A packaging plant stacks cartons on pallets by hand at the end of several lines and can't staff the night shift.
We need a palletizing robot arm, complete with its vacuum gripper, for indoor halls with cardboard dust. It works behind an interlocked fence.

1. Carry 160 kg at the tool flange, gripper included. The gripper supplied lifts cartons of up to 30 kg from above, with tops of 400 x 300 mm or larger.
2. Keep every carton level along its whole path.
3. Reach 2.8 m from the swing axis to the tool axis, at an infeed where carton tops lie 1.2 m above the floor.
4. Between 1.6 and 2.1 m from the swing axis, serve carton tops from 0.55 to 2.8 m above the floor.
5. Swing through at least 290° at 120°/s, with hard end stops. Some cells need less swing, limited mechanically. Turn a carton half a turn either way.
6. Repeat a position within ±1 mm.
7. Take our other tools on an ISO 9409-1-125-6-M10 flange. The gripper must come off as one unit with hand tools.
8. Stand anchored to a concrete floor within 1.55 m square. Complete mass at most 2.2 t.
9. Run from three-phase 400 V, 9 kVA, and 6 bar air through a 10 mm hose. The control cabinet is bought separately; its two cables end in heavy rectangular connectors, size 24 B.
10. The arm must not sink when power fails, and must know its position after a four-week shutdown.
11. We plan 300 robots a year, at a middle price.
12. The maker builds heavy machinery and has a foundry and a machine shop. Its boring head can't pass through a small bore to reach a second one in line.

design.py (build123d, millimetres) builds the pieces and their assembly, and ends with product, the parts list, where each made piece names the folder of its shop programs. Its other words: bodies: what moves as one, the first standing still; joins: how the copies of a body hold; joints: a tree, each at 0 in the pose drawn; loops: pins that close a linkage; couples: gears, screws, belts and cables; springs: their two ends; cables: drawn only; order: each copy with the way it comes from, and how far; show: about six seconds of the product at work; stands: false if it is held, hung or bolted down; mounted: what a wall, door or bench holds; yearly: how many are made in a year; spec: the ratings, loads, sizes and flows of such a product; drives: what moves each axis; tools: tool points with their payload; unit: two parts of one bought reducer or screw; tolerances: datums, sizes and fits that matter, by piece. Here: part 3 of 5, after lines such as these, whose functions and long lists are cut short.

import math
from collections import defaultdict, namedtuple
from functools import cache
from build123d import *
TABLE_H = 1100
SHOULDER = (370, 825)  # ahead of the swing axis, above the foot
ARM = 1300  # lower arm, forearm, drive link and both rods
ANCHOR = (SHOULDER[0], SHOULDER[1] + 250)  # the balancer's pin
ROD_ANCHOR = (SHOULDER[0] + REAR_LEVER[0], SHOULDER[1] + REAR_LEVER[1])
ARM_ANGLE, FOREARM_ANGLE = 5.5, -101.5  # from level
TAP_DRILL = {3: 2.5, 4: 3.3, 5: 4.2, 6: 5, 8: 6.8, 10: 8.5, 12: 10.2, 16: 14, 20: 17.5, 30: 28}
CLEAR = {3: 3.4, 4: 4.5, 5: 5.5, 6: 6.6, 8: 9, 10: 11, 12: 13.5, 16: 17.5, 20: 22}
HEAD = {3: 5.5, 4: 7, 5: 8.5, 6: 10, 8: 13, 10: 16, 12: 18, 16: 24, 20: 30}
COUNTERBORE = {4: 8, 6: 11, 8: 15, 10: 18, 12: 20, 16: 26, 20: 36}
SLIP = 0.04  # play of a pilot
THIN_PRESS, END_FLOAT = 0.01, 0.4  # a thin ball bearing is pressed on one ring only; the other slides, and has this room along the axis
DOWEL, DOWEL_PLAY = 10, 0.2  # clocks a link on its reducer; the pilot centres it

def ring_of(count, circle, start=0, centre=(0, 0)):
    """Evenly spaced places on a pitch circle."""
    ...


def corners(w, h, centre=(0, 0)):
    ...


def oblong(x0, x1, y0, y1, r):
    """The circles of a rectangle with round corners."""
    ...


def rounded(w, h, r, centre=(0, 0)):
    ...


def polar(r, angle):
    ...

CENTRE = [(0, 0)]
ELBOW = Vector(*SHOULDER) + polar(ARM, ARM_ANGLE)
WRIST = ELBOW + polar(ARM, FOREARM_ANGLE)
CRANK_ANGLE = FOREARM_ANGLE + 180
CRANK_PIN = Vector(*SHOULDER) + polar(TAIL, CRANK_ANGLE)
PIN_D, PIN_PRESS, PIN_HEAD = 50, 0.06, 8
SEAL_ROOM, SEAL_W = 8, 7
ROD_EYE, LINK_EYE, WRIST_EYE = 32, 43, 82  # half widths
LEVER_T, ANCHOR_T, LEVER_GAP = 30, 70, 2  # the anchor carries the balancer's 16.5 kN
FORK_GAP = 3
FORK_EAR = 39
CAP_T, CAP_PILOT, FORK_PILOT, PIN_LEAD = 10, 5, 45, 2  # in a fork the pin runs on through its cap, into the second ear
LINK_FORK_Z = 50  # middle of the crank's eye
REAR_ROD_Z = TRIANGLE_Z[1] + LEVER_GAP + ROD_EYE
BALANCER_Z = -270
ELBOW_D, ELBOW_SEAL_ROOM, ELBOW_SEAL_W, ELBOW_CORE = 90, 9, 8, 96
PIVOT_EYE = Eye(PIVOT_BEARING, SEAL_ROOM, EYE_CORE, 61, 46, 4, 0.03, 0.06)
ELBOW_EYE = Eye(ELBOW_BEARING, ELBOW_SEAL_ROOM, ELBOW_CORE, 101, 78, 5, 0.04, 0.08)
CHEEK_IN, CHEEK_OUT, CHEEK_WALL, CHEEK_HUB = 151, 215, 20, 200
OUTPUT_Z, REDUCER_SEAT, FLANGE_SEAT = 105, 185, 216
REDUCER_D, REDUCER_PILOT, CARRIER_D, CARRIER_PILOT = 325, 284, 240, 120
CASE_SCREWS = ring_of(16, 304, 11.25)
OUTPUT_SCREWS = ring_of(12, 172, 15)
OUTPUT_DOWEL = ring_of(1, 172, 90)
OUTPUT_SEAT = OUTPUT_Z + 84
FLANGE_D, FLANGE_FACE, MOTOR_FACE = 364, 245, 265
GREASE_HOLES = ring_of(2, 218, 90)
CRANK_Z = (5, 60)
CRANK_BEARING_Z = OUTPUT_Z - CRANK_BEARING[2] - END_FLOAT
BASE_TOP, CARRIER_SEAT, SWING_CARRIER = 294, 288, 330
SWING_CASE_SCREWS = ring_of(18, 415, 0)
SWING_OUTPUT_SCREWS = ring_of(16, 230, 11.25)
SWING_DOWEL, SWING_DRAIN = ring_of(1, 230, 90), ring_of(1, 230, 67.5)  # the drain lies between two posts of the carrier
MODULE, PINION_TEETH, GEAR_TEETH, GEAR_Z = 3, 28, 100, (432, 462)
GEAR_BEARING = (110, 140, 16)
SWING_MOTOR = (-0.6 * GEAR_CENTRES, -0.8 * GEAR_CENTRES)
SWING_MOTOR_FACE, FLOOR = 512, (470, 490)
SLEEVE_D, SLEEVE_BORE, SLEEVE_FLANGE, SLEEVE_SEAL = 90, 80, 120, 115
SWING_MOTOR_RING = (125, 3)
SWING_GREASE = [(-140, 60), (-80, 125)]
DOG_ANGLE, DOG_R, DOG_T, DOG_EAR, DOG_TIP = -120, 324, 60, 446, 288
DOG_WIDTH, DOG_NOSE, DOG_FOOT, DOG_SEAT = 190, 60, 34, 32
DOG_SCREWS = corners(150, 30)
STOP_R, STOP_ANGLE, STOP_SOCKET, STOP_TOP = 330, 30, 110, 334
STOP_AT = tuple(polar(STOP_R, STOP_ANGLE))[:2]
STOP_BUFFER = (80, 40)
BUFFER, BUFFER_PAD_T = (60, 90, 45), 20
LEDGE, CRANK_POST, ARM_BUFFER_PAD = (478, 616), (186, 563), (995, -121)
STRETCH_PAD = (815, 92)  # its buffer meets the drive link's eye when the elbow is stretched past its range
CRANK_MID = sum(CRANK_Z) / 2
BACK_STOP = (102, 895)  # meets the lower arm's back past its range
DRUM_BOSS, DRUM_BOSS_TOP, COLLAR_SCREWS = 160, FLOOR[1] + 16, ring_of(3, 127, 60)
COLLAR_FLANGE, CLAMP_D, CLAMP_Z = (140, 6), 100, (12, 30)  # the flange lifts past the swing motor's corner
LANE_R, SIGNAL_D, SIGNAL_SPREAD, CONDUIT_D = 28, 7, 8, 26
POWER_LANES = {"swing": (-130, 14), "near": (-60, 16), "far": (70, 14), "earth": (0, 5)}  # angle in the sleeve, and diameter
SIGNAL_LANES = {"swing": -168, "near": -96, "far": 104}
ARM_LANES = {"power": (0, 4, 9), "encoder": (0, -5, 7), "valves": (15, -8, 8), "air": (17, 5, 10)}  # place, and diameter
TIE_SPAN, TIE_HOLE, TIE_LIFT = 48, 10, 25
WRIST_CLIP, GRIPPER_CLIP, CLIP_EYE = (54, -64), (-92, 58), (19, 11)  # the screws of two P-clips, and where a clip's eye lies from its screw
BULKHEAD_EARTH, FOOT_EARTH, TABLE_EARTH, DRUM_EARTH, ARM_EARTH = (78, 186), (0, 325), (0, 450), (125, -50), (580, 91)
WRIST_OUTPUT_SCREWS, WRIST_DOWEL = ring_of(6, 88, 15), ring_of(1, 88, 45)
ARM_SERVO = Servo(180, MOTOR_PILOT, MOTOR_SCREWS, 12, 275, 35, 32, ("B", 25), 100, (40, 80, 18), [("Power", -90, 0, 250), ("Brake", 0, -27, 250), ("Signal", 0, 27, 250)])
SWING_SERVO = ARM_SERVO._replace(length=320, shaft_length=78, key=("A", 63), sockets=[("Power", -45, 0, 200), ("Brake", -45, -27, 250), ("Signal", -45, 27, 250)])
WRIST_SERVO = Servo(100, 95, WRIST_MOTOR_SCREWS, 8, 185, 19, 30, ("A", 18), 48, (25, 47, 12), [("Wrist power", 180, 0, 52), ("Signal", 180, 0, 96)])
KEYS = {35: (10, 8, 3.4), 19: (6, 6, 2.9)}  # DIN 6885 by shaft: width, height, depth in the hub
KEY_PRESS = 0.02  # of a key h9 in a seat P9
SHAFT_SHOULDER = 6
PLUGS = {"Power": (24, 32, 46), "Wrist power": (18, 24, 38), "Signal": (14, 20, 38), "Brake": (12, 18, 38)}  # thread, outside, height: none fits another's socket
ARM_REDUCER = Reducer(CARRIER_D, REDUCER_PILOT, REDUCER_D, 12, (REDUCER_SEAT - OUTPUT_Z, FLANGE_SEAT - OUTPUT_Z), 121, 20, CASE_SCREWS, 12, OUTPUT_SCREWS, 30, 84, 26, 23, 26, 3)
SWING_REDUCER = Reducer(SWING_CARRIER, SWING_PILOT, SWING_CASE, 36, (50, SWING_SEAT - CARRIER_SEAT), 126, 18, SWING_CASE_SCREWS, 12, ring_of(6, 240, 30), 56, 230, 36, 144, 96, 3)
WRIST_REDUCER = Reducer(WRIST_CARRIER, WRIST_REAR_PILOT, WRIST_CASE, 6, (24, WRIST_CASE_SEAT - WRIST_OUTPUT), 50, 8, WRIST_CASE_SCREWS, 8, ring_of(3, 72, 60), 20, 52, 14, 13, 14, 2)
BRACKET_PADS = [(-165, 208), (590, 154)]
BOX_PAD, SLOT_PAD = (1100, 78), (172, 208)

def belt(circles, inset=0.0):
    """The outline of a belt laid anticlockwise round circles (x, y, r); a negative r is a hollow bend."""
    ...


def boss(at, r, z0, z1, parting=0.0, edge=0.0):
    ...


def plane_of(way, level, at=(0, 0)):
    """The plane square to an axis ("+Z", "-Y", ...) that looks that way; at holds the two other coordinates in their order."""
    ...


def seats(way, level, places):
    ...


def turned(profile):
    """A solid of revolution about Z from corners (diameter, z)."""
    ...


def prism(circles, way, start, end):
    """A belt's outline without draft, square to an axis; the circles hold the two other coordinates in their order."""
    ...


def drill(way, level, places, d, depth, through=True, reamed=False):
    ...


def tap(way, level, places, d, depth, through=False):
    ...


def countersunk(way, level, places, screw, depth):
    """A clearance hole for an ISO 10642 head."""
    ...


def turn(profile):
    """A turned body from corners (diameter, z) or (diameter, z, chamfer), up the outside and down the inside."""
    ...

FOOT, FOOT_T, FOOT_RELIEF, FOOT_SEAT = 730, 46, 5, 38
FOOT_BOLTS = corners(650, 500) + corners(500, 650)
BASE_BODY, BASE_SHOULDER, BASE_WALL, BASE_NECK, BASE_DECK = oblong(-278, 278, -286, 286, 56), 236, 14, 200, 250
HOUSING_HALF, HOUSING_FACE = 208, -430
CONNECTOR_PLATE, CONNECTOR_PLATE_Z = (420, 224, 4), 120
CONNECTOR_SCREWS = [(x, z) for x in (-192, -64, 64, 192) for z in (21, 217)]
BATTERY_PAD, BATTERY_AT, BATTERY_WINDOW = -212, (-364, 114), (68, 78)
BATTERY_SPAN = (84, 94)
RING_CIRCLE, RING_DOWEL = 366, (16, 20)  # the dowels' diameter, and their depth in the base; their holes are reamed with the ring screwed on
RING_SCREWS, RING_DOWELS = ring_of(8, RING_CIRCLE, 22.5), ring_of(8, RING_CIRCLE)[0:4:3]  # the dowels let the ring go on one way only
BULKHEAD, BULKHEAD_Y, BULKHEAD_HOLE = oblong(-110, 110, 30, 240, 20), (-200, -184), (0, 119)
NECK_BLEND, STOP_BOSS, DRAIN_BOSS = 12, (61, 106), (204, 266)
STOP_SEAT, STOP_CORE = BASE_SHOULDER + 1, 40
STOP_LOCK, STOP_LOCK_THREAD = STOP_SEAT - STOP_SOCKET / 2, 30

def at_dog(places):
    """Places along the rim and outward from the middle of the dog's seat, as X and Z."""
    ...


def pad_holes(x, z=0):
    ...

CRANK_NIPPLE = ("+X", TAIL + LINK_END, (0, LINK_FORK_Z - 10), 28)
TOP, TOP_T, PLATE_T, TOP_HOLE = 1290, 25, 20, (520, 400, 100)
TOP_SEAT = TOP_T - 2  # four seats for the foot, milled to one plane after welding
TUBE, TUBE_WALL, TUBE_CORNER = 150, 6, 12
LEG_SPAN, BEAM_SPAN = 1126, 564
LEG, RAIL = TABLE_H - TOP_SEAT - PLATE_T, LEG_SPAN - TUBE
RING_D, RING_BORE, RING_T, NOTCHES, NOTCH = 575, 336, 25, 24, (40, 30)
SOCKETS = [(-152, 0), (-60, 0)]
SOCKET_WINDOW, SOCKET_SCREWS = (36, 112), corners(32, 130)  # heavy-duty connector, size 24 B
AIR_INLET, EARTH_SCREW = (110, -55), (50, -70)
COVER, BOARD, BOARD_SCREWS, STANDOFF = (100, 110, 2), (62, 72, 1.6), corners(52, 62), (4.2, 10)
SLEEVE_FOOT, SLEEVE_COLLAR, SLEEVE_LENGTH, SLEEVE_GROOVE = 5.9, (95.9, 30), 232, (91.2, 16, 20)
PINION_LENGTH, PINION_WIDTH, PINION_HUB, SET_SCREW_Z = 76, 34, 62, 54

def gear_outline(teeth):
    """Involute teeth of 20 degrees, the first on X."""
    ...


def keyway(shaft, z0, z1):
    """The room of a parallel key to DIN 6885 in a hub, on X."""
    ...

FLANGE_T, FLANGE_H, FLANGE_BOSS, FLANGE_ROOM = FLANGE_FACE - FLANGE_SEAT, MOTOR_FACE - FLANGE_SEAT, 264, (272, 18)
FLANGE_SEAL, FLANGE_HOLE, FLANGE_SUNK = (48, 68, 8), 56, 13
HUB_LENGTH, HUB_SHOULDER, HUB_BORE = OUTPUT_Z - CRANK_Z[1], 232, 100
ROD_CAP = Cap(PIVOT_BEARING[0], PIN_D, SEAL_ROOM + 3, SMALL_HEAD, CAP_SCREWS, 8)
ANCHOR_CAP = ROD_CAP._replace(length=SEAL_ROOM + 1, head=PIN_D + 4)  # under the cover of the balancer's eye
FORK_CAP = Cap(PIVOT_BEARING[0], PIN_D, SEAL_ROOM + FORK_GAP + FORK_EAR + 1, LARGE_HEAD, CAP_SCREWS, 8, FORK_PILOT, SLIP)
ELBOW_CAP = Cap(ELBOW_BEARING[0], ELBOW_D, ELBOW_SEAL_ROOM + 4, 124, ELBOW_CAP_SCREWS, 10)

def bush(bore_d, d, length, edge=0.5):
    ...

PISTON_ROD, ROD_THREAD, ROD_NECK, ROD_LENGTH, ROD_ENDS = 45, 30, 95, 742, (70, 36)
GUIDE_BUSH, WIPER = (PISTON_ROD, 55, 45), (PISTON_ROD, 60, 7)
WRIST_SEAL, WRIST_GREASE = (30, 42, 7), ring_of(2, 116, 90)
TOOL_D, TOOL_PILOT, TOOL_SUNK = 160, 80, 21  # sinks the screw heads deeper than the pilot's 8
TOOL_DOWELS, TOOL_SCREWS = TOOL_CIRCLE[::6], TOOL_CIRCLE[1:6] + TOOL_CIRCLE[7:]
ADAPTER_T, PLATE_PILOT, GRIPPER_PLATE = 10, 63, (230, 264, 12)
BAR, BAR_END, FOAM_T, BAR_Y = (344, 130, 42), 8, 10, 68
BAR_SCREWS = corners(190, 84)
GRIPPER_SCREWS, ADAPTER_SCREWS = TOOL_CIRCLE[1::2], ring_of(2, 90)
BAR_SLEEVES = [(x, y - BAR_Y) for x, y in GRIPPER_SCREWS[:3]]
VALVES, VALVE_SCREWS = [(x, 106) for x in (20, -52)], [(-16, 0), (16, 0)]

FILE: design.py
def make_gripper_adapter():
    pilot, spigot = TOOL_PILOT - 0.1, PLATE_PILOT - 0.5
    with BuildPart() as adapter:
        turn([(40, -6, 0.5), (spigot, -6, 0.8), (spigot, 0), (TOOL_D, 0, 1), (TOOL_D, ADAPTER_T, 1), (pilot, ADAPTER_T), (pilot, ADAPTER_T + 6, 0.8), (40, ADAPTER_T + 6, 0.5)])
        drill("+Z", ADAPTER_T, GRIPPER_SCREWS, CLEAR[10], ADAPTER_T)
        tap("+Z", ADAPTER_T, ADAPTER_SCREWS, 6, ADAPTER_T, through=True)
        drill("+Z", ADAPTER_T, TOOL_DOWELS[:1], 10, ADAPTER_T, reamed=True)
    return adapter.part


def make_gripper_plate():
    length, width, thickness = GRIPPER_PLATE
    with BuildPart() as plate:
        with BuildSketch():
            RectangleRounded(length, width, 12)
            Circle(PLATE_PILOT / 2, mode=Mode.SUBTRACT)
        extrude(amount=thickness)
        drill("-Z", 0, GRIPPER_SCREWS, CLEAR[10], thickness)
        countersunk("-Z", 0, ADAPTER_SCREWS, 6, thickness)
        tap("+Z", thickness, [(x, y + side * BAR_Y) for side in (1, -1) for x, y in BAR_SCREWS], 8, thickness, through=True)
        tap("+Z", thickness, [(x + u, y + v) for x, y in VALVES for u, v in VALVE_SCREWS], 4, thickness, through=True)
        tap("+Z", thickness, [GRIPPER_CLIP], 6, thickness, through=True)
    return plate.part


# ---- Harness bracket: a Z of sheet steel that holds the cables off the forearm

BRACKET_T, BRACKET_BEND, BRACKET_W, BRACKET_H, BRACKET_X = 3, 3, 64, 56, (-14, 16, 66)
TIE_X, TIE_SLOT = 48, (12, 4)


def make_harness_bracket():
    (heel, web, toe), t = BRACKET_X, BRACKET_T
    with BuildPart() as bracket:
        with BuildSketch(Plane.XZ) as profile:
            Polygon((heel, 0), (web + t, 0), (web + t, BRACKET_H), (toe, BRACKET_H), (toe, BRACKET_H + t), (web, BRACKET_H + t), (web, t), (heel, t), align=None)
            for corner, radius in (((web, t), 0), ((web + t, BRACKET_H), 0), ((web + t, 0), t), ((web, BRACKET_H + t), t)):
                fillet(profile.vertices().sort_by_distance(corner)[0], BRACKET_BEND + radius)
        extrude(amount=BRACKET_W / 2, both=True)
        with BuildSketch():
            with Locations(*pad_holes(0)):
                Circle(CLEAR[6] / 2)
            with Locations((TIE_X, -TIE_SPAN / 2), (TIE_X, TIE_SPAN / 2)):
                SlotOverall(*TIE_SLOT)
        extrude(amount=BRACKET_H + t, mode=Mode.SUBTRACT)
    return bracket.part


# ---- Bought parts, to their catalogue sizes

def cylinder(d, z0, z1, at=(0, 0)):
    return Solid.make_cylinder(d / 2, z1 - z0, Plane((*at, z0)))


def block(w, h, z0, z1, r, at=(0, 0)):
    return prism(rounded(w, h, r, at), "Z", z0, z1)


def hexagon(across, z0, z1):
    return Solid.extrude(Face(Wire.make_polygon([(x, y, z0) for x, y in ring_of(6, across / math.cos(math.pi / 6))])), (0, 0, z1 - z0))


def bought(solids, hollows=()):
    with BuildPart() as part:
        add(solids)
        if hollows:
            add(hollows, mode=Mode.SUBTRACT)
    return part.part


def make_ring(inner, outer, z0, z1):
    return bought([cylinder(outer, z0, z1)], [cylinder(inner, z0, z1)])


def make_cap_screw(d, length):
    tip, head = 0.6 if d > 4 else 0.35, HEAD[d]
    return bought([turned([(0, -length), (d - 2 * tip, -length), (d, tip - length), (d, 0), (head, 0), (head, 0.9 * d), (head - 0.18 * d, d), (0, d)])], [hexagon(0.8 * d, 0.45 * d, d)])


def make_countersunk_screw(d, length):
    return bought([turned([(0, -length), (0.8 * d, -length), (d, 0.1 * d - length), (d, -0.62 * d), (2.24 * d, 0), (0, 0)])], [hexagon(0.6 * d, -0.44 * d, 0)])


def make_set_screw(d, length):
    return bought([turned([(0, -length), (d - 1.2, -length), (d, 0.6 - length), (d, 0), (0, 0)])], [hexagon(d / 2, -d / 2, 0)])


def make_dowel(d, length):
    return bought([turned([(0, 0), (0.8 * d, 0), (d, 0.1 * d), (d, length - 0.1 * d), (0.8 * d, length), (0, length)])])


def make_diamond_pin():
    """Its two lands of 2 mm, on X, let its hole lie 0.4 nearer to the round dowel or further from it."""
    d, shank, length, lands = 20, 20.04, 60, 19.9
    section = Face(Wire.make_polygon([(x, y, TOP_SEAT) for x, y in ((10, 1), (0, 7), (-10, 1), (-10, -1), (0, -7), (10, -1))]))
    head = Solid.extrude(section, (0, 0, length - TOP_SEAT)) & turned([(0, TOP_SEAT), (lands, TOP_SEAT), (lands, length - 4), (d - 4, length), (0, length)])
    return bought([turned([(0, 0), (d - 4, 0), (shank, 2), (shank, TOP_SEAT), (0, TOP_SEAT)]), head.solid()])


def make_o_ring(inner, cord):
    return bought([Solid.make_torus((inner + cord) / 2, cord / 2)])


def make_lip_seal(d, outer, width):
    wall, lip = (outer - d) / 8, d - 0.6
    return bought([turned([(lip, 0), (d + 2 * wall, 0), (d + 2 * wall, width - 2), (outer - 2 * wall, width - 2), (outer - 2 * wall, 0), (outer + 0.2, 0), (outer + 0.2, width), (d + 1, width), (lip, width / 2)])])


def taper_race(d, outer, width, z):
    return outer - (outer - d) * (0.42 - 0.36 * z / width)


def make_bearing_cup(d, outer, width):
    cup = 0.76 * width
    return bought([turned([(taper_race(d, outer, width, 0), 0), (outer - 1.5, 0), (outer, 0.75), (outer, cup), (taper_race(d, outer, width, cup), cup)])])


def make_bearing_cone(d, outer, width):
    """The inner ring with its rollers."""
    land, rib, rollers = d + 0.28 * (outer - d), d + 0.45 * (outer - d), (1.5, 0.8 * width)
    return bought([turned([(d, 0), (land, 0), (land, rollers[0]), *[(taper_race(d, outer, width, z) - 0.04, z) for z in rollers], (rib, rollers[1] + 1), (rib, width), (d + 1.5, width), (d, width - 0.75)])])


def ball_track(d, outer, width, play):
    """Where a ball bearing's outer ring meets its balls."""
    land, track = d + 0.7 * (outer - d) + play, d + 0.82 * (outer - d) + play
    return [(land, 0.2 * width), (track, 0.4 * width), (track, 0.6 * width), (land, 0.8 * width)]


def make_outer_ring(d, outer, width, sealed=False):
    track, lip = ball_track(d, outer, width, 0.02), d + 0.3 * (outer - d) + 0.1
    seals = [turned([(lip, z), (outer - 4, z), (outer - 4, z + 2), (lip, z + 2)]) for z in (1, width - 3) if sealed]
    return bought([turned([(outer - 1.6, 0), (outer, 0.8), (outer, width - 0.8), (outer - 1.6, width), (track[0][0], width), *track[::-1], (track[0][0], 0)]), *seals])


def make_inner_ring(d, outer, width):
    land = d + 0.3 * (outer - d)
    return bought([turned([(d, 0.8), (d + 1.6, 0), (land, 0), (land, 0.2 * width), *ball_track(d, outer, width, -0.02), (land, 0.8 * width), (land, width), (d + 1.6, width), (d, width - 0.8)])])


# Reducers stand on their output face. Discs and crankshafts go round with the carrier, without their own turns, pins and lobes

def reducer_levels(r):
    """Where the front bearing, the two discs and the rear bearing begin, and where the carrier ends."""
    front, disc = r.nose + r.race / 2 + 1, round(0.8 * r.race) + 1
    first = front + r.race + 1
    return front, first, first + disc, first + 2 * disc, first + 2 * disc + 1.5 * r.race


def main_bearing(r):
    return r.carrier - round(0.8 * r.race), r.carrier + round(1.4 * r.race)


def o_ring_of(r):
    """Bore, cord and height of the ring in the rear pilot."""
    return r.pilot - 2 * r.cord + 1, r.cord, r.flange_z[1] + 1.6 * r.cord


def make_reducer_case(r):
    (front, _, _, rear, _), (_, seat), (_, cord, z) = reducer_levels(r), main_bearing(r), o_ring_of(r)
    pins, (low, high), pilot, root = seat - r.race, r.flange_z, r.pilot - SLIP, r.pilot - 1.6 * cord
    nose = pilot + 10 * (r is WRIST_REDUCER)
    return bought([turned([(seat, r.nose), (nose - 1.2, r.nose), (nose, r.nose + 0.6), (nose, low), (r.flange, low), (r.flange, high), (pilot, high),
                           (pilot, z - 0.68 * cord), (root, z - 0.68 * cord), (root, z + 0.68 * cord), (pilot, z + 0.68 * cord), (pilot, r.end - 0.6), (pilot - 1.2, r.end),
                           (seat, r.end), (seat, rear), (pins, rear), (pins, front + r.race), (seat, front + r.race)])],
                  [cylinder(CLEAR[r.screw], low, high, at) for at in r.screws])


def reducer_carrier(r, hollows):
    (front, _, _, rear, back), journal = reducer_levels(r), main_bearing(r)[0] - 0.04
    return bought([turned([(0, 0), (r.carrier - 1.6, 0), (r.carrier - SLIP, 0.8), (r.carrier - SLIP, front), (journal, front), (journal, front + r.race), (0, front + r.race)]),
                   turned([(0, rear), (journal, rear), (journal, rear + r.race), (r.carrier, rear + r.race), (r.carrier, back), (0, back)]),
                   *[cylinder(r.post, front, rear, at) for at in r.posts]],
                  [cylinder(r.hollow, rear, back), *[cylinder(r.crank, front + r.race / 2, back, at) for at in ring_of(3, r.crank_circle)], *hollows])


SWING_THREAD, WRIST_THREAD, GEAR_SEAT, CARRIER_RECESS, DRAIN_THREAD = 30, 19, 106, 8, 15


def drain_and_dowel(r, drain, dowel):
    """The old grease leaves through the carrier's output plate, at the far end from the nipple."""
    return [cylinder(TAP_DRILL[10], 0, reducer_levels(r)[1], drain[0]), cylinder(DOWEL + DOWEL_PLAY, 0, 14, dowel[0])]

def make_arm_carrier():
    return reducer_carrier(ARM_REDUCER, [cylinder(CARRIER_PILOT, 0, CARRIER_RECESS), cylinder(10, 0, CARRIER_RECESS + DRAIN_THREAD), *drain_and_dowel(ARM_REDUCER, CENTRE, OUTPUT_DOWEL),
                                         *[cylinder(CLEAR[16], 0, 130, at) for at in OUTPUT_SCREWS], *[cylinder(COUNTERBORE[16], OUTPUT_SEAT - OUTPUT_Z, 130, at) for at in OUTPUT_SCREWS]])


def make_swing_carrier():
    return reducer_carrier(SWING_REDUCER, [cylinder(SWING_REDUCER.hollow, 0, 130), cylinder(GEAR_BEARING[1] + SLIP / 2, GEAR_SEAT, 130), cylinder(GEAR_BEARING[1] - 8, GEAR_SEAT - 2, 130),
                                           *[cylinder(16, 0, SWING_THREAD, at) for at in SWING_OUTPUT_SCREWS], *drain_and_dowel(SWING_REDUCER, SWING_DRAIN, SWING_DOWEL)])


def make_wrist_carrier():
    return reducer_carrier(WRIST_REDUCER, [*[cylinder(12, 0, WRIST_THREAD - 1, at) for at in WRIST_OUTPUT_SCREWS], cylinder(10, 0, DRAIN_THREAD), *drain_and_dowel(WRIST_REDUCER, CENTRE, WRIST_DOWEL)])


def make_reducer_seal(r):
    return make_lip_seal(r.carrier, main_bearing(r)[1], r.race / 2)


def make_main_bearing(r):
    inner, outer = main_bearing(r)
    wide, narrow = 0.55 * (outer - inner), 0.3 * (outer - inner)
    return bought([turned([(inner, 0.02), (inner + narrow, 0.02), (inner + wide, 0.25 * r.race), (outer, 0.25 * r.race), (outer, r.race), (outer - narrow, r.race), (outer - wide, 0.75 * r.race), (inner, 0.75 * r.race)])])


def make_cycloid_disc(r, grease_windows=()):
    thickness = round(0.8 * r.race)
    return bought([cylinder(main_bearing(r)[1] - r.race - 0.5, 0, thickness)],
                  [cylinder(r.hollow + 4, 0, thickness), *[cylinder(r.post + 3, 0, thickness, at) for at in r.posts], *[cylinder(r.crank, 0, thickness, at) for at in ring_of(3, r.crank_circle)],
                   *[cylinder(16, 0, thickness, at) for at in grease_windows]])


def planet_levels(r):
    return reducer_levels(r)[-1] + 1, reducer_levels(r)[-1] + 1 + round(0.6 * r.race)


def make_crankshaft(r):
    """An eccentric shaft with its planet gear."""
    return bought([cylinder(r.crank, reducer_levels(r)[0] + r.race / 2, planet_levels(r)[0]), cylinder(r.crank_circle - r.sun - 1, *planet_levels(r))])


ARM_INPUT, WRIST_INPUT = (FLANGE_SEAL[0], 51, 8, 35), (WRIST_SEAL[0], 43, 5, 25)  # sleeve, reach from the motor's face, end screw and its length


def make_input_gear(r, motor, sleeve, reach, screw):
    floor = -motor.shaft_length - 1
    return bought([cylinder(sleeve, floor - 3, -SHAFT_SHOULDER), cylinder(r.sun, -reach, floor)], [cylinder(motor.shaft, floor, 0), keyway(motor.shaft, floor, 0), cylinder(CLEAR[screw], -reach, 0)])


def make_centre_gear():
    """The swing reducer's input: a spur gear above, the sun of the planets below."""
    (journal, _, width), (low, high), sun = GEAR_BEARING, GEAR_Z, SWING_REDUCER.sun
    seat = CARRIER_SEAT + GEAR_SEAT
    return bought([Solid.extrude(Pos(0, 0, low) * gear_outline(GEAR_TEETH), (0, 0, high - low)), cylinder(journal + 8, seat + width, FLOOR[0]), cylinder(sun, seat + width + 1, low),
                   cylinder(journal + THIN_PRESS, seat, FLOOR[0] + width - 1)],
                  [cylinder(SLEEVE_D + 4, seat, FLOOR[1]), *[turned([(140, z), (268, z), (268, z + 9), (140, z + 9)]) for z in (low, high - 9)]])


# Servo motors stand on their flange, the shaft down

def servo_levels(m):
    """The flange's back, both ends of the stator, the rear wall, both ends of the brake, and the cover's joint."""
    flange, cover = m.bearing[2] + 3, m.length - m.square // 4
    brake = cover - 4 - m.square // 5
    wall = brake - 2 - m.bearing[2]
    return flange, flange + m.square // 9, wall - m.square // 10, wall, brake, cover - 4, cover


def servo_body(m, z0, z1):
    """An octagon with the sockets that stand on it."""
    across = m.square - 4
    outline = Face(Wire.make_polygon([(x, y, z0) for x, y in ring_of(8, across / math.cos(math.pi / 8), 22.5)]))
    stubs = [(seat * cylinder(PLUGS[kind][0], -6, 14)) for kind, seat in servo_sockets(m) if z0 < seat.position.Z < z1]
    return [Solid.extrude(outline.fillet_2d(m.square / 30, outline.vertices()), (0, 0, z1 - z0)), *stubs]


def servo_sockets(m):
    return [(kind, Rot(0, 0, angle) * Pos(m.square / 2 - 2, offset, z) * Rot(0, 90, 0)) for kind, angle, offset, z in m.sockets]


def make_servo_housing(m):
    (flange, _, _, wall, brake, _, cover), (shaft, seat, width), inner = servo_levels(m), m.bearing, m.square - m.square // 9
    return bought([block(m.square, m.square, 0, flange, m.square / 15), cylinder(m.pilot - SLIP, -4, 0), *servo_body(m, flange, cover)],
                  [turned([(0, -4), (shaft + 0.5, -4), (shaft + 0.5, 0), (seat - 8, 0), (seat - 8, flange - width), (seat, flange - width), (seat, flange), (inner, flange), (inner, wall), (seat, wall), (seat, wall + width),
                           (seat - 8, wall + width), (seat - 8, brake), (inner, brake), (inner, cover), (0, cover)]), *[cylinder(CLEAR[m.screw], 0, flange, at) for at in m.screws]])


def make_servo_cover(m):
    cover = servo_levels(m)[-1]
    with BuildPart() as part:
        add(servo_body(m, cover, m.length))
        chamfer(part.edges().group_by(Axis.Z)[-1] + part.edges().group_by(Axis.Z)[0], 1)
        add(turned([(0, cover + 3), (0.8 * m.square, cover + 3), (0.8 * m.square, m.length - 4), (0, m.length - 4)]), mode=Mode.SUBTRACT)
        add(cylinder(m.square / 5, cover, cover + 3), mode=Mode.SUBTRACT)
    return part.part


def make_encoder_cap(m):
    return bought([boss((0, 0), 0.36 * m.square, m.length, m.length + m.square / 6, m.length, edge=m.square / 12)])


def make_servo_stator(m):
    (_, low, high, *_), outer, head = servo_levels(m), m.square - m.square // 9, m.square // 12
    return bought([cylinder(outer, low, high), turned([(m.rotor + 6, low - head), (outer - 12, low - head), (outer - 12, high + head), (m.rotor + 6, high + head)])], [cylinder(m.rotor + 1.2, low, high)])


def make_servo_rotor(m):
    (flange, low, high, wall, _, _, cover), journal, (width, height, depth) = servo_levels(m), m.bearing[0] - 0.02, KEYS[m.shaft]
    length = m.key[1] + width * (m.key[0] == "B")
    key_seat = prism(oblong(-width / 2, width / 2, key_level(m) - length / 2, key_level(m) + length / 2, width / 2 - 0.01), "X", m.shaft / 2 + depth - 0.1 - height, m.shaft)
    return bought([turned([(0, -m.shaft_length), (m.shaft - 2, -m.shaft_length), (m.shaft, 1 - m.shaft_length), (m.shaft, -SHAFT_SHOULDER), (journal, -SHAFT_SHOULDER), (journal, flange + 0.05),
                           (journal + 6, flange + 0.05), (journal + 6, low), (m.rotor, low), (m.rotor, high), (journal + 6, high), (journal + 6, wall - 0.05), (journal, wall - 0.05), (journal, cover - 2),
                           (m.square / 12, cover - 2), (m.square / 12, cover + m.square / 8), (0, cover + m.square / 8)])],
                  [key_seat, cylinder(end_thread(m), -m.shaft_length, 20 - m.shaft_length)])


def key_level(m):
    return (-SHAFT_SHOULDER - m.shaft_length) / 2


def end_thread(m):
    return (WRIST_INPUT if m is WRIST_SERVO else ARM_INPUT)[2]


def make_key(m):
    """Form A has round ends and is driven into its seat; form B has square ends."""
    (width, height, depth), (form, length) = KEYS[m.shaft], m.key
    top = m.shaft / 2 + depth - 0.1
    outline = rounded(width + KEY_PRESS, length, width / 2) if form == "A" else rounded(width, length, 0.4)
    return bought([prism(outline, "X", top - height, top)])


def make_motor_bearing(m):
    return make_ring(*m.bearing[:2], 0, m.bearing[2])


def make_servo_brake(m):
    return make_ring(m.bearing[0] + 1, 0.82 * m.square, *servo_levels(m)[4:6])


def make_servo_encoder(m):
    cover = servo_levels(m)[-1]
    return bought([cylinder(0.45 * m.square, cover + 3, m.length - 8)], [cylinder(m.square / 12 + 0.5, cover, cover + m.square / 8 + 0.5)])


def make_plug(kind):
    thread, d, height = PLUGS[kind]
    return bought([turned([(thread, 3), (d, 3), (d, 17), (d - 4, 18), (d - 4, height - 10), (d - 2, height - 10), (d - 2, height - 3), (d - 7, height), (0, height), (0, 14), (thread, 14)])])


# Fittings

BUFFER_FLOOR, PAD_FLOOR, SOCKET_FLANGE, HOOD_TOP, CLIP_T = 8, 6, 4, 112, 2


def buffer_block(height):
    return loft([Pos(0, 0, z) * belt(rounded(*BUFFER[:2], 8), inset) for z, inset in ((0, 0), (height, 3))])


def make_buffer():
    return bought([buffer_block(BUFFER[2])], [solid for at in pad_holes(0) for solid in (cylinder(CLEAR[8], 0, BUFFER[2], at), cylinder(COUNTERBORE[8], BUFFER_FLOOR, BUFFER[2], at))])


def make_buffer_pad():
    head = 2.24 * 8
    hole = turned([(0, 0), (CLEAR[8], 0), (CLEAR[8], PAD_FLOOR - (head - CLEAR[8]) / 2), (head + 1, PAD_FLOOR + 0.5), (head + 1, BUFFER_PAD_T), (0, BUFFER_PAD_T)])
    return bought([buffer_block(BUFFER_PAD_T)], [Pos(*at) * hole for at in pad_holes(0)])


def make_p_clip():
    return bought([block(14, CLIP_EYE[0] + 8, 0, CLIP_T, 1, (0, CLIP_EYE[0] / 2 - 4)), prism([(*CLIP_EYE, CLIP_EYE[1] - 0.2)], "X", -7, 7)],
                  [cylinder(CLEAR[6], 0, CLIP_T), prism([(*CLIP_EYE, CLIP_EYE[1] - CLIP_T - 0.2)], "X", -8, 8)])


def make_cable_tie():
    y, width, thickness = (TIE_SPAN - TIE_SLOT[1]) / 2, 7.6, 1.8
    outer, inner = [[(y - 0.1, 0.1, 0.1 + more), (0, 30, y + more), (0.1 - y, 0.1, 0.1 + more)] for more in (thickness, 0)]
    return bought([prism(outer, "X", -width / 2, width / 2)], [prism(inner, "X", -width, width)])


def make_bundle_tie():
    """Binds hose and valve cable to the conduit."""
    width, thickness = 4.8, 1.3
    outer, inner = [[(0, 0, CONDUIT_D / 2 + more), *[(out, -z, d / 2 + more) for out, z, d in (ARM_LANES["air"], ARM_LANES["valves"])]] for more in (thickness, 0)]
    return bought([prism(outer, "X", -width / 2, width / 2), block(8, 8, -19, -12, 1)], [prism(inner, "X", -width, width)])


def make_harness_clamp():
    """A slit rubber insert that its collar closes on the cables."""
    lanes = [(*tuple(polar(LANE_R, angle))[:2], d) for angle, d in POWER_LANES.values()] + list(ARM_LANES.values())
    lanes += [(*tuple(polar(LANE_R, angle + k * SIGNAL_SPREAD))[:2], SIGNAL_D) for angle in SIGNAL_LANES.values() for k in (-1, 1)]
    return bought([cylinder(CLAMP_D + 2, *CLAMP_Z)], [cylinder(d, *CLAMP_Z, (x, -z)) for x, z, d in lanes])


def make_earth_lug():
    return bought([cylinder(12, 0, 1), block(16, 6, 0, 1, 0.4, (-8, 0)), prism([(0, 3.5, 3.5)], "X", -26, -14)], [cylinder(6.4, 0, 1)])


WASHER_T = 0.7


def make_toothed_lock_washer():
    """Its teeth bite through paint and powder coat. A plain ring here"""
    return make_ring(6.4, 11, 0, WASHER_T)


def make_earth_nut():
    return bought([hexagon(10, 0, 5.2)], [cylinder(6, 0, 5.2)])


def make_sealing_ring(d):
    return make_ring(d + 0.2, d + 4, 0, 1)


def make_stop_buffer():
    d, height = STOP_BUFFER
    return bought([turned([(PIN_D - 0.5, 0), (d - 6, 0), (d, 3), (d, height - 3), (d - 6, height), (PIN_D - 0.5, height)])])


def make_socket():
    return bought([block(43, 140, 0, SOCKET_FLANGE, 4), block(43, 120, 0, 29, 5), block(34, 104, -20, 0, 3), *[block(52, 22, 12, 27, 2, (0, y)) for y in (-38, 38)]],
                  [cylinder(CLEAR[4], 0, SOCKET_FLANGE, at) for at in SOCKET_SCREWS])


def make_hood():
    return bought([loft([Pos(0, 0, z) * belt(oblong(-21.5, 21.5, -half, half, 5)) for z, half in ((29, 60), (52, 60), (86, 34))], ruled=True), hexagon(36, 86, 94),
                   turned([(0, 94), (34, 94), (34, HOOD_TOP - 6), (27, HOOD_TOP), (0, HOOD_TOP)])])


def make_air_inlet():
    return bought([hexagon(22, 0, 6), cylinder(18, 6, 20), cylinder(16, -20, 0)], [cylinder(10, -20, 20)])


def make_guide_bush():
    bore_d, d, length = GUIDE_BUSH
    return bush(bore_d, d + SLIP, length, 0.8)


def make_inlet_nut():
    return bought([hexagon(24, 0, 8)], [cylinder(16, 0, 8)])


def make_grease_nipple():
    return bought([hexagon(7, 0, 3), turned([(0, -6), (6, -6), (6, 3), (4.5, 4), (4.5, 6), (6.5, 8), (4.5, 10.5), (0, 10.5)])])


def make_breather():
    return bought([hexagon(13, 0, 4), turned([(0, -8), (10, -8), (10, 4), (8, 14), (0, 14)])])


def make_piston_nut():
    return bought([hexagon(46, 0, 24), cylinder(44, 24, 30)], [cylinder(ROD_THREAD, 0, 30)])


JUNCTION_BOX, BOX_FLOOR = (70, 80, 40), 4


GLANDS = [(plane_of("-X", -JUNCTION_BOX[0] / 2, (0, 18)).location, 8), (plane_of("+X", JUNCTION_BOX[0] / 2, (0, 18)).location, 10)]  # seat and bore


def make_junction_box():
    length, width, height = JUNCTION_BOX
    glands = [seat * part for seat, _ in GLANDS for part in (hexagon(19, -1, 4), turned([(0, 4), (19, 4), (19, 16), (15, 20), (0, 20)]))]
    return bought([block(length, width, 0, height - 8, 5), *glands],
                  [block(length - 6, width - 6, BOX_FLOOR, height, 3), *[cylinder(CLEAR[6], 0, BOX_FLOOR, at) for at in pad_holes(0)], *[seat * cylinder(d, -4, 20) for seat, d in GLANDS]])


def make_box_lid():
    length, width, height = JUNCTION_BOX
    with BuildPart() as lid:
        add(block(length, width, height - 8, height, 5))
        fillet(lid.edges().group_by(Axis.Z)[-1], 2)
        add(block(length - 6, width - 6, 0, height - 3, 3), mode=Mode.SUBTRACT)
    return lid.part


BAR_PORTS, BAR_HEAD_SEAT = [(142, 0), (-142, 0)], 14
# Each bar's 41 cells hold 490 N at 0.6 bar of vacuum
FOAM_HOLES = [(x, y) for x in range(-160, 161, 32) for y in range(-48, 49, 24) if all(math.dist((x, y), at) > 22 for at in BAR_SCREWS + BAR_SLEEVES)]


def make_vacuum_bar():
    """Hangs from z = 0: an extruded chamber with a block in each end, for ejector and switch, and sleeves for the screws."""
    length, width, height = BAR
    shell = block(length, width, -height, 0, 0.5).cut(block(length, width - 8, 4 - height, -8, 0.4))
    return bought([shell, *[block(length / 4, 40, -26, -4, 0.5, at) for at in ring_of(2, 0.75 * length)],
                   *[cylinder(20, -height, 0, at) for at in BAR_SCREWS], *[cylinder(24, -height, 0, at) for at in BAR_SLEEVES]],
                  [*[cylinder(CLEAR[8], -height, 0, at) for at in BAR_SCREWS], *[cylinder(COUNTERBORE[8], -height, -BAR_HEAD_SEAT, at) for at in BAR_SCREWS],
                   *[cylinder(COUNTERBORE[10], -height, 0, at) for at in BAR_SLEEVES],
                   *[cylinder(10, -10, 0, at) for at in BAR_PORTS], *[cylinder(4, -height, 5 - height, at) for at in FOAM_HOLES]])


def make_bar_end():
    length, width, height = BAR
    return bought([prism(oblong(-width / 2, width / 2, -height, 0, 3), "X", length / 2, length / 2 + BAR_END)],
                  [prism([(y, z, 3.5)], "X", length / 2 + BAR_END - 2, length) for y, z in corners(width - 24, height - 20, (0, -height / 2))])


def make_foam():
    length, width, height = BAR
    return bought([block(length + 2 * BAR_END, width, -height - FOAM_T, -height, 4)],
                  [cylinder(d, -height - FOAM_T, 0, at) for d, places in ((16, FOAM_HOLES + BAR_SCREWS), (COUNTERBORE[10], BAR_SLEEVES)) for at in places])


FITTING_MOUTH = (14, 13)


def make_hose_fitting():
    reach, height = FITTING_MOUTH
    return bought([hexagon(14, 0, 6), cylinder(10, -8, 0), cylinder(13, 6, 20), prism([(0, height, 5.5)], "Y", 0, reach)],
                  [cylinder(7, -8, height + 4), prism([(0, height, 3)], "Y", 0, reach)])


def make_vacuum_switch():
    return bought([hexagon(14, 0, 5), cylinder(10, -8, 0), block(30, 30, 5, 32, 3)])


VALVE_T, VALVE_OUTLET = 22, 27  # all on the gripper lies low, so that the spiral hose passes over it


def make_valve():
    middle = VALVE_T / 2
    return bought([block(44, 26, 0, VALVE_T, 2), cylinder(12, 0, VALVE_OUTLET + 5), prism([(0, middle, 8)], "X", -30, 30), prism([(0, middle, 10)], "Y", 0, 34)],
                  [cylinder(CLEAR[4], 0, VALVE_T, at) for at in VALVE_SCREWS])


# ---- Layout: every copy's place and body, and the step that fits it

PLACES, BODIES, JOINS = defaultdict(list), defaultdict(list), []
FOOT_FRAME = Pos(0, 0, TABLE_H)
SIDE = FOOT_FRAME * Plane((0, 0, 0), x_dir=(-1, 0, 0), z_dir=(0, 1, 0)).location
FLIP, UPRIGHT = Rot(0, 180, 0), Rot(-90, 0, 0)
UP, DOWN = (0, 0, 1), (0, 0, -1)
# Thread lock holds the screws that turn, shake or are short; on the reducers' output screws it also seals the grease in
LOCKED_SCREWS = ("M4x20", "M4x30", "M5x25", "M6x14", "M6x20", "M6x25", "M8x10", "M8x20", "M8x25", "M8x35", "M10x25", "M10x45", "M12x25", "M16x55", "M16x110", "M16x160")


def side(at, angle=0, z=0):
    return SIDE * Pos(*tuple(at)[:2], z) * Rot(0, 0, angle)


def point(frame, *at):
    return [round(v, 3) for v in (frame * Pos(*at)).position]


def heading(frame, way=UP):
    return [round(v, 5) for v in (frame * Pos(*way)).position - frame.position]


def copies(piece, body, *places):
    names = [f"{piece}-{len(PLACES[piece]) + k + 1}" for k in range(len(places))]
    PLACES[piece] += places
    BODIES[body] += names
    return names


def step(names, frame, travel, way=UP):
    return {"put": names, "from": heading(frame, way), "travel": travel}


def fit(piece, body, place, travel, way=UP, pressed_in=None):
    """One copy, which comes along its own axis."""
    names = copies(piece, body, place)
    if pressed_in:
        JOINS.append([names[0], pressed_in, "press"])
    return step(names, place, travel, way)


def first(piece, body, place):
    return {"put": copies(piece, body, place)}


def screws(size, body, frame, way, level, places, travel=None, kind="Screw"):
    heads = [frame * seat for seat in seats(way, level, places)]
    return step(copies(f"{kind} {size}" + ", thread lock" * (size in LOCKED_SCREWS), body, *heads), heads[0], travel or int(size.split("x")[1]) + 30)


def sealed_screws(size, body, frame, way, level, places):
    """Each on a copper ring, where grease stands behind it."""
    rings = [frame * seat for seat in seats(way, level, places)]
    return [step(copies("Sealing ring " + size.split("x")[0], body, *rings), rings[0], 20), screws(size, body, frame, way, level + int(way[0] + "1"), places)]


def group(name, steps, frame, travel, way=UP):
    return [{"group": name, "steps": steps}, step(["@" + name], frame, travel, way)]


def last(piece):
    return f"{piece}-{len(PLACES[piece])}"


def bearing_pair(kind, spacer, eye_copy, body, pin_body, frame, half):
    """Two taper roller bearings back to back in an eye, their spacer and two seals."""
    sizes = PIVOT_EYE if kind == "Pivot" else ELBOW_EYE
    inner, steps = half - sizes.seal_room - sizes.bearing[2], []
    for end in (frame, frame * FLIP):
        if steps:
            steps.append(fit(spacer, pin_body, end * Pos(0, 0, -inner), 2 * half))
        seat = end * Pos(0, 0, inner)
        steps.append(step(copies(f"{kind} bearing cup", body, seat) + copies(f"{kind} bearing cone", pin_body, seat), seat, 80))
        JOINS.append([last(f"{kind} bearing cup"), eye_copy, "press"])
        steps.append(fit(f"{kind} seal", body, end * Pos(0, 0, half) * FLIP, 60, DOWN, eye_copy))
    return steps


def nipples(body, frame, *ways):
    return [fit("Grease nipple", body, frame * seats(way, level, [at])[0], 20) for way, level, at, _ in ways]


def ball_bearing(name, body, shaft_body, seat, travel, way, ring, pressed_on):
    """ring is the one that is pressed, "outer" or "inner"."""
    rings = copies(f"{name} outer ring", body, seat) + copies(f"{name} inner ring", shaft_body, seat)
    JOINS.append([last(f"{name} {ring} ring"), pressed_on, "press"])
    return step(rings, seat, travel, way)


def pin_in(piece, holder, body, frame, half):
    """A pin whose frame is the middle of its eye, and looks from its head to its cap."""
    reach = {"Rod pin": LEVER_T + LEVER_GAP, "Lever pin": LEVER_T + LEVER_GAP, "Anchor pin": ANCHOR_T + LEVER_GAP}.get(piece, FORK_EAR + FORK_GAP)
    return fit(piece, body, frame * Pos(0, 0, -half - reach), 2 * half + reach + 10, DOWN, holder)


def cap_on(piece, body, frame, half):
    cap = {"Rod cap": ROD_CAP, "Anchor cap": ANCHOR_CAP, "Fork cap": FORK_CAP, "Elbow cap": ELBOW_CAP}[piece]
    size, room = ("M10x25", ELBOW_SEAL_ROOM) if cap is ELBOW_CAP else ("M8x25", SEAL_ROOM)
    seat = frame * Pos(0, 0, half - room)
    return [fit(piece, body, seat, cap.length + 30), screws(size, body, seat, "+Z", cap.length + CAP_T - cap.screw - 1, cap.pattern)]


def reducer(name, r, fixed, turning, case, carrier, travel, way, drain=None):
    """Its output face is laid on liquid gasket. It comes with its output seal, which is a step of its own here"""
    front, first_disc, second_disc, rear, _ = reducer_levels(r)
    parts = (copies(f"{name} reducer case", fixed, case)
             + copies(f"{name} main bearing", fixed, case * Pos(0, 0, front), case * Pos(0, 0, rear + r.race) * FLIP) + copies(f"{name} reducer carrier", turning, carrier)
             + copies(f"{name} cycloid disc", turning, carrier * Pos(0, 0, first_disc), carrier * Pos(0, 0, second_disc))
             + copies(f"{name} crankshaft", turning, *[carrier * Pos(*at) for at in ring_of(3, r.crank_circle)]))
    seals = [fit(f"{name} output seal", fixed, case * Pos(0, 0, r.nose + r.race / 2) * FLIP, 70, pressed_in=parts[0]), fit(f"{name} O-ring", fixed, case * Pos(0, 0, o_ring_of(r)[2]), 60)]
    plug = [] if drain is None else sealed_screws("M10x12", turning, carrier, "-Z", drain, CENTRE)
    return group(parts[0], [{"put": parts}, *seals, *plug], case, travel, way)


def servo(name, m, fixed, turning, frame, turn_by=0):
    """A motor with its key; its bearings, brake and encoder come in it. A key of form B lies in its seat, and its gear shuts it in."""
    flange, _, _, wall, *_ = servo_levels(m)
    shaft = frame * Rot(0, 0, turn_by)
    parts = [copy for part in ("housing", "stator", "brake", "encoder", "cover", *["cap"] * (m is WRIST_SERVO)) for copy in copies(f"{name} motor {part}", fixed, frame)]
    parts += copies(f"{name} motor bearing", fixed, frame * Pos(0, 0, flange - m.bearing[2]), frame * Pos(0, 0, wall)) + copies(f"{name} motor rotor", turning, shaft)
    return [{"put": parts}, fit({"Wrist": "Small key", "Swing": "Long key"}.get(name, "Key"), turning, shaft * Pos(0, 0, key_level(m)), 20, (1, 0, 0), parts[-1] if m.key[0] == "A" else None)]


def input_gear(name, turning, frame, sizes):
    _, reach, screw, length = sizes
    return [fit(f"{name} input gear", turning, frame, 40, DOWN), *sealed_screws(f"M{screw}x{length}", turning, frame, "-Z", -reach, CENTRE)]


def motor_screws(m, body, frame):
    """A screw that lies under a socket comes in from the side."""
    steps, angles = [], [angle for _, angle, *_ in m.sockets]
    for x, y in m.screws:
        screw = screws("M12x40" if m.screw == 12 else "M8x30", body, frame, "+Z", servo_levels(m)[0], [(x, y)], m.length + 40)
        sideways = [heading(frame, move) for move in ((0, 0, 70), (0.6 * x, 0.6 * y, 0), (0, 0, m.length))]
        steps.append({"put": screw["put"], "path": sideways} if round(math.degrees(math.atan2(y, x))) in angles else screw)
    return [*steps, *[fit(f"{kind} plug", body, frame * seat, 20) for kind, seat in servo_sockets(m)]]


def grease(body, frame, way, level, places):
    return [fit("Grease nipple", body, frame * seats(way, level, places)[0], 20), *sealed_screws("M6x10", body, frame, way, level, places[1:])]


def buffer(body, seat):
    return [fit("Buffer", body, seat, 30), screws("M8x25", body, seat, "+Z", BUFFER_FLOOR, pad_holes(0))]


def earth_point(body, seat):
    return [fit("Toothed lock washer", body, seat, 20), fit("Earth lug", body, seat * Pos(0, 0, WASHER_T), 20), screws("M6x12", body, seat, "+Z", WASHER_T + 1, CENTRE)]


def p_clip(body, seat):
    return [fit("P-clip", body, seat, 20), screws("M6x12", body, seat, "+Z", CLIP_T, CENTRE)]


def tie(body, seat, holder):
    JOINS.append([*copies("Cable tie", body, seat), holder, "tie"])
    return {"put": [last("Cable tie")], "in_place": "tied"}


def build_table():
    spots, under = corners(LEG_SPAN, LEG_SPAN), TABLE_H - TOP_SEAT
    feet = copies("Table foot", "frame", *[Pos(*at) for at in spots])
    legs = copies("Table leg", "frame", *[Pos(*at, PLATE_T) for at in spots])
    lying = Pos(RAIL / 2, 0, under - TUBE / 2) * Plane((0, 0, 0), x_dir=(0, -1, 0), z_dir=(-1, 0, 0)).location
    rails = copies("Table rail", "frame", *[Rot(0, 0, 90 * k) * Pos(0, LEG_SPAN / 2) * lying for k in range(4)], *[Pos(0, y) * lying for y in (BEAM_SPAN / 2, -BEAM_SPAN / 2)])
    top = copies("Table top", "frame", Pos(0, 0, under))
    seams = [*zip(feet, legs), *[(rails[k], legs[(k + j) % 4]) for k in range(4) for j in (0, 1)], *[(beam, rails[k]) for beam in rails[4:] for k in (1, 3)], *[(top[0], rail) for rail in rails]]
    JOINS.extend([*pair, "weld"] for pair in seams)  # MIG fillets of 4
    return [{"put": feet}, step(legs, FOOT_FRAME, 50), *[step(pair, FOOT_FRAME, 200) for pair in (rails[0:4:2], rails[1:4:2], rails[4:])], step(top, FOOT_FRAME, 50)]


ROD_ANCHOR_PIVOT, BALANCER_PIVOT = side(ROD_ANCHOR, 0, REAR_ROD_Z), side(ANCHOR, 0, BALANCER_Z) * FLIP
SWING_REDUCER_AT = FOOT_FRAME * Pos(0, 0, CARRIER_SEAT)
SWING_MOTOR_AT = SIDE * Pos(SWING_MOTOR[0], SWING_MOTOR_FACE, SWING_MOTOR[1]) * UPRIGHT
MESH_ANGLE = math.degrees(math.atan2(SWING_MOTOR[1], -SWING_MOTOR[0]))
PLATE_AT = FOOT_FRAME * plane_of("-Y", HOUSING_FACE, (0, CONNECTOR_PLATE_Z)).location
EARTH_AT = PLATE_AT * Pos(*EARTH_SCREW, -WASHER_T) * Rot(180, 0, 0)
COVER_AT = FOOT_FRAME * plane_of("-X", BATTERY_PAD, BATTERY_AT).location
BOARD_AT = COVER_AT * Pos(0, 0, COVER[2] - STANDOFF[1]) * FLIP
TOP_COLLAR_AT, BASE_COLLAR_AT = SIDE * Pos(0, DRUM_BOSS_TOP) * UPRIGHT, FOOT_FRAME * seats("-Y", BULKHEAD_Y[0], [BULKHEAD_HOLE])[0]
BASE_CLAMP_TURN = 125  # the harness lies without twist in the middle of the swing
BASE_CLAMP_AT = BASE_COLLAR_AT * Pos(0, 0, sum(CLAMP_Z)) * FLIP * Rot(0, 0, BASE_CLAMP_TURN)
EARTHS_AT = {"base": FOOT_FRAME * seats("-Y", BULKHEAD_Y[0], [BULKHEAD_EARTH])[0], "foot": FOOT_FRAME * Pos(*FOOT_EARTH, FOOT_T) * Rot(0, 0, -90),
             "table": FOOT_FRAME * Pos(*TABLE_EARTH, TOP_T - TOP_SEAT) * Rot(0, 0, 90), "turntable": SIDE * seats("+Y", FLOOR[1], [DRUM_EARTH])[0] * Rot(0, 0, 90),
             "lower arm": side(SHOULDER, ARM_ANGLE) * Pos(*ARM_EARTH) * UPRIGHT}


def build_turntable():
    gear = [first("Centre gear", "centre gear", FOOT_FRAME * Rot(0, 0, MESH_ANGLE)),
            ball_bearing("Gear bearing", "turntable", "centre gear", FOOT_FRAME * Pos(0, 0, FLOOR[0]), 40, UP, "inner", "Centre gear-1"),
            ball_bearing("Gear bearing", "frame", "centre gear", FOOT_FRAME * Pos(0, 0, CARRIER_SEAT + GEAR_SEAT), 40, DOWN, "inner", "Centre gear-1")]
    dog_at, back_stop = SIDE * Rot(0, 90 - DOG_ANGLE, 0) * Pos(0, 0, DOG_R - DOG_T / 2), side(BACK_STOP, 0, CHEEK_IN - STOP_BUFFER[1])
    dog = [first("Stop dog", "turntable", dog_at), fit("Dowel 20x40", "turntable", dog_at * Pos(0, DOG_EAR - 21, DOG_T / 2) * UPRIGHT, 40, pressed_in="Stop dog-1")]
    return [first("Turntable", "turntable", SIDE),
            fit("Sleeve seal", "turntable", FOOT_FRAME * Pos(0, 0, FLOOR[0] + GEAR_BEARING[2] + 2), 200, DOWN, "Turntable-1"),
            *group("centre gear", gear, FOOT_FRAME, 200, DOWN),
            *reducer("Swing", SWING_REDUCER, "turntable", "frame", SWING_REDUCER_AT, SWING_REDUCER_AT, 160, DOWN),
            screws("M12x50", "turntable", SWING_REDUCER_AT, "-Z", SWING_REDUCER.flange_z[0], SWING_CASE_SCREWS, 110),
            *group("stop dog", dog, FOOT_FRAME, 200, DOWN), screws("M16x55", "turntable", SIDE, "-Y", DOG_EAR - DOG_SEAT, at_dog(DOG_SCREWS), 200),
            pin_in("Rod pin", "Turntable-1", "turntable", ROD_ANCHOR_PIVOT, ROD_EYE), pin_in("Anchor pin", "Turntable-1", "turntable", BALANCER_PIVOT, ROD_EYE),
            *buffer("turntable", SIDE * Pos(*LEDGE) * UPRIGHT), *buffer("turntable", SIDE * Pos(*CRANK_POST, CRANK_MID) * UPRIGHT),
            fit("Back stop pin", "turntable", back_stop, 120, pressed_in="Turntable-1"), fit("Stop buffer", "turntable", back_stop, 50, DOWN, "Back stop pin-1"),
            *earth_point("turntable", EARTHS_AT["turntable"]), *grease("turntable", SIDE, "+Y", FLOOR[1], SWING_GREASE),
            fit("Harness collar", "turntable", TOP_COLLAR_AT, 60), screws("M6x14", "turntable", SIDE, "+Y", DRUM_BOSS_TOP + COLLAR_FLANGE[1], COLLAR_SCREWS),
            fit("Harness clamp", "turntable", TOP_COLLAR_AT, 40, pressed_in="Harness collar-1")]


def build_base():
    ring, sleeve = FOOT_FRAME * Pos(0, 0, BASE_TOP) * Rot(0, 0, STOP_ANGLE), SWING_REDUCER_AT * Pos(0, 0, -6)
    stop = FOOT_FRAME * Pos(*STOP_AT)
    return [first("Base", "frame", FOOT_FRAME), fit("Cable sleeve", "frame", sleeve, 40), fit("Sleeve O-ring", "frame", sleeve * Pos(0, 0, sum(SLEEVE_GROOVE[1:]) / 2), 240),
            fit("Sleeve liner", "frame", sleeve, 300, pressed_in="Cable sleeve-1"), fit("Dowel 10x20", "frame", SWING_REDUCER_AT * Pos(*SWING_DOWEL[0], -DOWEL), 30, pressed_in="Base-1"),
            *sealed_screws("M10x12", "frame", FOOT_FRAME, "+Y", DRAIN_BOSS[0], [(SWING_DRAIN[0][0], DRAIN_BOSS[1])]),
            fit("Stop ring", "frame", ring, 280), screws("M10x30", "frame", ring, "+Z", RING_T - 11, RING_SCREWS, 260),
            *[fit("Dowel 16x40", "frame", ring * Pos(*at, -RING_DOWEL[1]), 50, pressed_in="Base-1") for at in RING_DOWELS],
            fit("Stop pin", "frame", stop * Pos(0, 0, STOP_SEAT - STOP_SOCKET), 200), screws("M10x35", "frame", stop, "+X", PIN_D / 2 + 35, [(0, STOP_LOCK)]),
            fit("Stop buffer", "frame", stop * Pos(0, 0, STOP_TOP - STOP_BUFFER[1]), 70, pressed_in="Stop pin-1"),
            *group("turntable", build_turntable(), FOOT_FRAME, 260), screws("M16x60", "frame", FOOT_FRAME, "-Z", BASE_DECK + 2, SWING_OUTPUT_SCREWS, 330),
            fit("Harness collar", "frame", BASE_COLLAR_AT, 280), screws("M6x14", "frame", BASE_COLLAR_AT, "+Z", COLLAR_FLANGE[1], COLLAR_SCREWS, 280),
            fit("Harness clamp", "frame", BASE_CLAMP_AT, 280, DOWN, "Harness collar-2"), *earth_point("frame", EARTHS_AT["base"]), *earth_point("frame", EARTHS_AT["foot"])]

def foot_bolts():
    """They come in from the sides, under the turntable."""
    return [{"put": screws("M20x60", "frame", FOOT_FRAME, "+Z", FOOT_SEAT, [at])["put"], "path": [[0, 0, 80], [at[0] * (abs(at[0]) > abs(at[1])), at[1] * (abs(at[1]) > abs(at[0])), 0]]} for at in FOOT_BOLTS]


def build_connectors():
    face, steps = CONNECTOR_PLATE[2], [first("Connector plate", "frame", PLATE_AT)]
    for at in SOCKETS:
        seat = PLATE_AT * Pos(*at, face)
        steps += [step(copies("Socket", "frame", seat) + copies("Hood", "frame", seat), seat, 40), screws("M4x8", "frame", seat, "+Z", SOCKET_FLANGE, SOCKET_SCREWS, 130)]
    steps += [fit("Air inlet", "frame", PLATE_AT * Pos(*AIR_INLET, face), 30), fit("Inlet nut", "frame", PLATE_AT * Pos(*AIR_INLET, -8), 30, DOWN),
              screws("M6x14", "frame", PLATE_AT, "+Z", face, [EARTH_SCREW]), fit("Toothed lock washer", "frame", EARTH_AT * Pos(0, 0, -WASHER_T), 20),
              fit("Earth lug", "frame", EARTH_AT, 20), fit("Earth nut", "frame", EARTH_AT * Pos(0, 0, 1), 20)]
    posts = copies("Standoff", "frame", *[COVER_AT * Pos(*at, COVER[2]) * FLIP for at in BOARD_SCREWS])
    JOINS.extend([post, "Battery cover-1", "press"] for post in posts)
    battery = [first("Battery cover", "frame", COVER_AT), step(posts, COVER_AT, 20), fit("Battery board", "frame", BOARD_AT, 20), screws("M3x6", "frame", BOARD_AT, "+Z", BOARD[2], BOARD_SCREWS)]
    return [*group("connectors", steps, PLATE_AT, 60), screws("M6x14", "frame", FOOT_FRAME, "-Y", HOUSING_FACE - face, CONNECTOR_SCREWS),
            *group("battery", battery, COVER_AT, 200), screws("M4x10", "frame", COVER_AT, "+Z", COVER[2], corners(*BATTERY_SPAN), 200)]


def build_swing_motor():
    turn_by = MESH_ANGLE + 180 / PINION_TEETH
    pinion = SWING_MOTOR_AT * Rot(0, 0, turn_by) * Pos(0, 0, -SHAFT_SHOULDER - PINION_LENGTH)
    motor = [*servo("Swing", SWING_SERVO, "turntable", "swing rotor", SWING_MOTOR_AT, turn_by), fit("Swing pinion", "swing rotor", pinion, 90, DOWN),
             screws("M8x10", "swing rotor", pinion, "+X", SWING_SERVO.shaft / 2 + KEYS[SWING_SERVO.shaft][2] - 0.1 + 10, [(0, SET_SCREW_Z)], kind="Set screw")]
    ring = SWING_MOTOR_AT * Pos(0, 0, -0.38 * SWING_MOTOR_RING[1])
    return [fit("Motor O-ring", "turntable", ring, 20), *group("swing motor", motor, SWING_MOTOR_AT, 700), *motor_screws(SWING_SERVO, "turntable", SWING_MOTOR_AT)]


LOWER_ARM_AT, CRANK_AT, FOREARM_AT = side(SHOULDER, ARM_ANGLE), side(SHOULDER, CRANK_ANGLE), side(ELBOW, FOREARM_ANGLE)
CRANK_PIVOT, TAIL_PIVOT, WRIST_PIVOT = side(CRANK_PIN, 0, LINK_FORK_Z), side(CRANK_PIN + polar(ARM, ARM_ANGLE)), side(WRIST) * FLIP
NEAR_DRIVE, FAR_DRIVE = side(SHOULDER) * FLIP, side(SHOULDER, 180)


def build_lower_arm():
    crank = [first("Crank", "crank", CRANK_AT), *bearing_pair("Pivot", "Link spacer", "Crank-1", "crank", "link", CRANK_PIVOT, LINK_EYE), *nipples("crank", CRANK_AT, CRANK_NIPPLE)]
    hub_at, folded = CRANK_AT * Pos(0, 0, CRANK_Z[1]), LOWER_ARM_AT * Pos(*ARM_BUFFER_PAD) * Rot(90, 0, 0)
    hub = [first("Crank hub", "crank", hub_at), fit("Dowel 10x70", "crank", hub_at * Pos(*OUTPUT_DOWEL[0], (HUB_LENGTH - 70) / 2), 80, pressed_in="Crank hub-1")]
    return [first("Lower arm", "lower arm", LOWER_ARM_AT), fit("Buffer pad", "lower arm", folded, 30), screws("M8x20", "lower arm", folded, "+Z", PAD_FLOOR, pad_holes(0), kind="Countersunk screw"),
            *buffer("lower arm", LOWER_ARM_AT * Pos(*STRETCH_PAD) * UPRIGHT * Rot(0, 0, 90)), *earth_point("lower arm", EARTHS_AT["lower arm"]),
            fit("Dowel 10x20", "lower arm", LOWER_ARM_AT * FLIP * Pos(*OUTPUT_DOWEL[0], OUTPUT_Z - DOWEL), 60, pressed_in="Lower arm-1"),
            *group("crank", crank, CRANK_AT, 400, (1, 0, 0)), *group("crank hub", hub, hub_at, 120),
            ball_bearing("Crank bearing", "lower arm", "crank", CRANK_AT * Pos(0, 0, CRANK_BEARING_Z), 100, UP, "outer", "Lower arm-1")]


def shoulder_drive(body, cheek, link, bolts):
    """Reducer, flange and motor on one cheek; cheek and link look outward."""
    flange, motor, rotor = cheek * Pos(0, 0, FLANGE_SEAT), cheek * Pos(0, 0, MOTOR_FACE), body + " rotor"
    lid = [first("Motor flange", "turntable", flange), fit("Input seal", "turntable", motor * Pos(0, 0, -8 - FLANGE_SEAL[2]), 30, pressed_in=last("Motor flange"))]
    return [*reducer("Arm", ARM_REDUCER, "turntable", body, cheek * Pos(0, 0, OUTPUT_Z), link * Pos(0, 0, OUTPUT_Z), 160, UP, CARRIER_RECESS),
            screws(bolts, body, link, "+Z", OUTPUT_SEAT, OUTPUT_SCREWS, 240), *group(body + " flange", lid, flange, 60),
            screws("M12x70", "turntable", flange, "+Z", FLANGE_T - FLANGE_SUNK, CASE_SCREWS, 120), *grease("turntable", flange, "+Z", FLANGE_H, GREASE_HOLES),
            *group(body + " motor", [*servo("Arm", ARM_SERVO, "turntable", rotor, motor), *input_gear("Arm", rotor, motor, ARM_INPUT)], motor, 80), *motor_screws(ARM_SERVO, "turntable", motor)]


BRACKETS_AT = [FOREARM_AT * Pos(*at) * UPRIGHT for at in BRACKET_PADS]
BOX_AT = FOREARM_AT * Pos(*BOX_PAD) * UPRIGHT
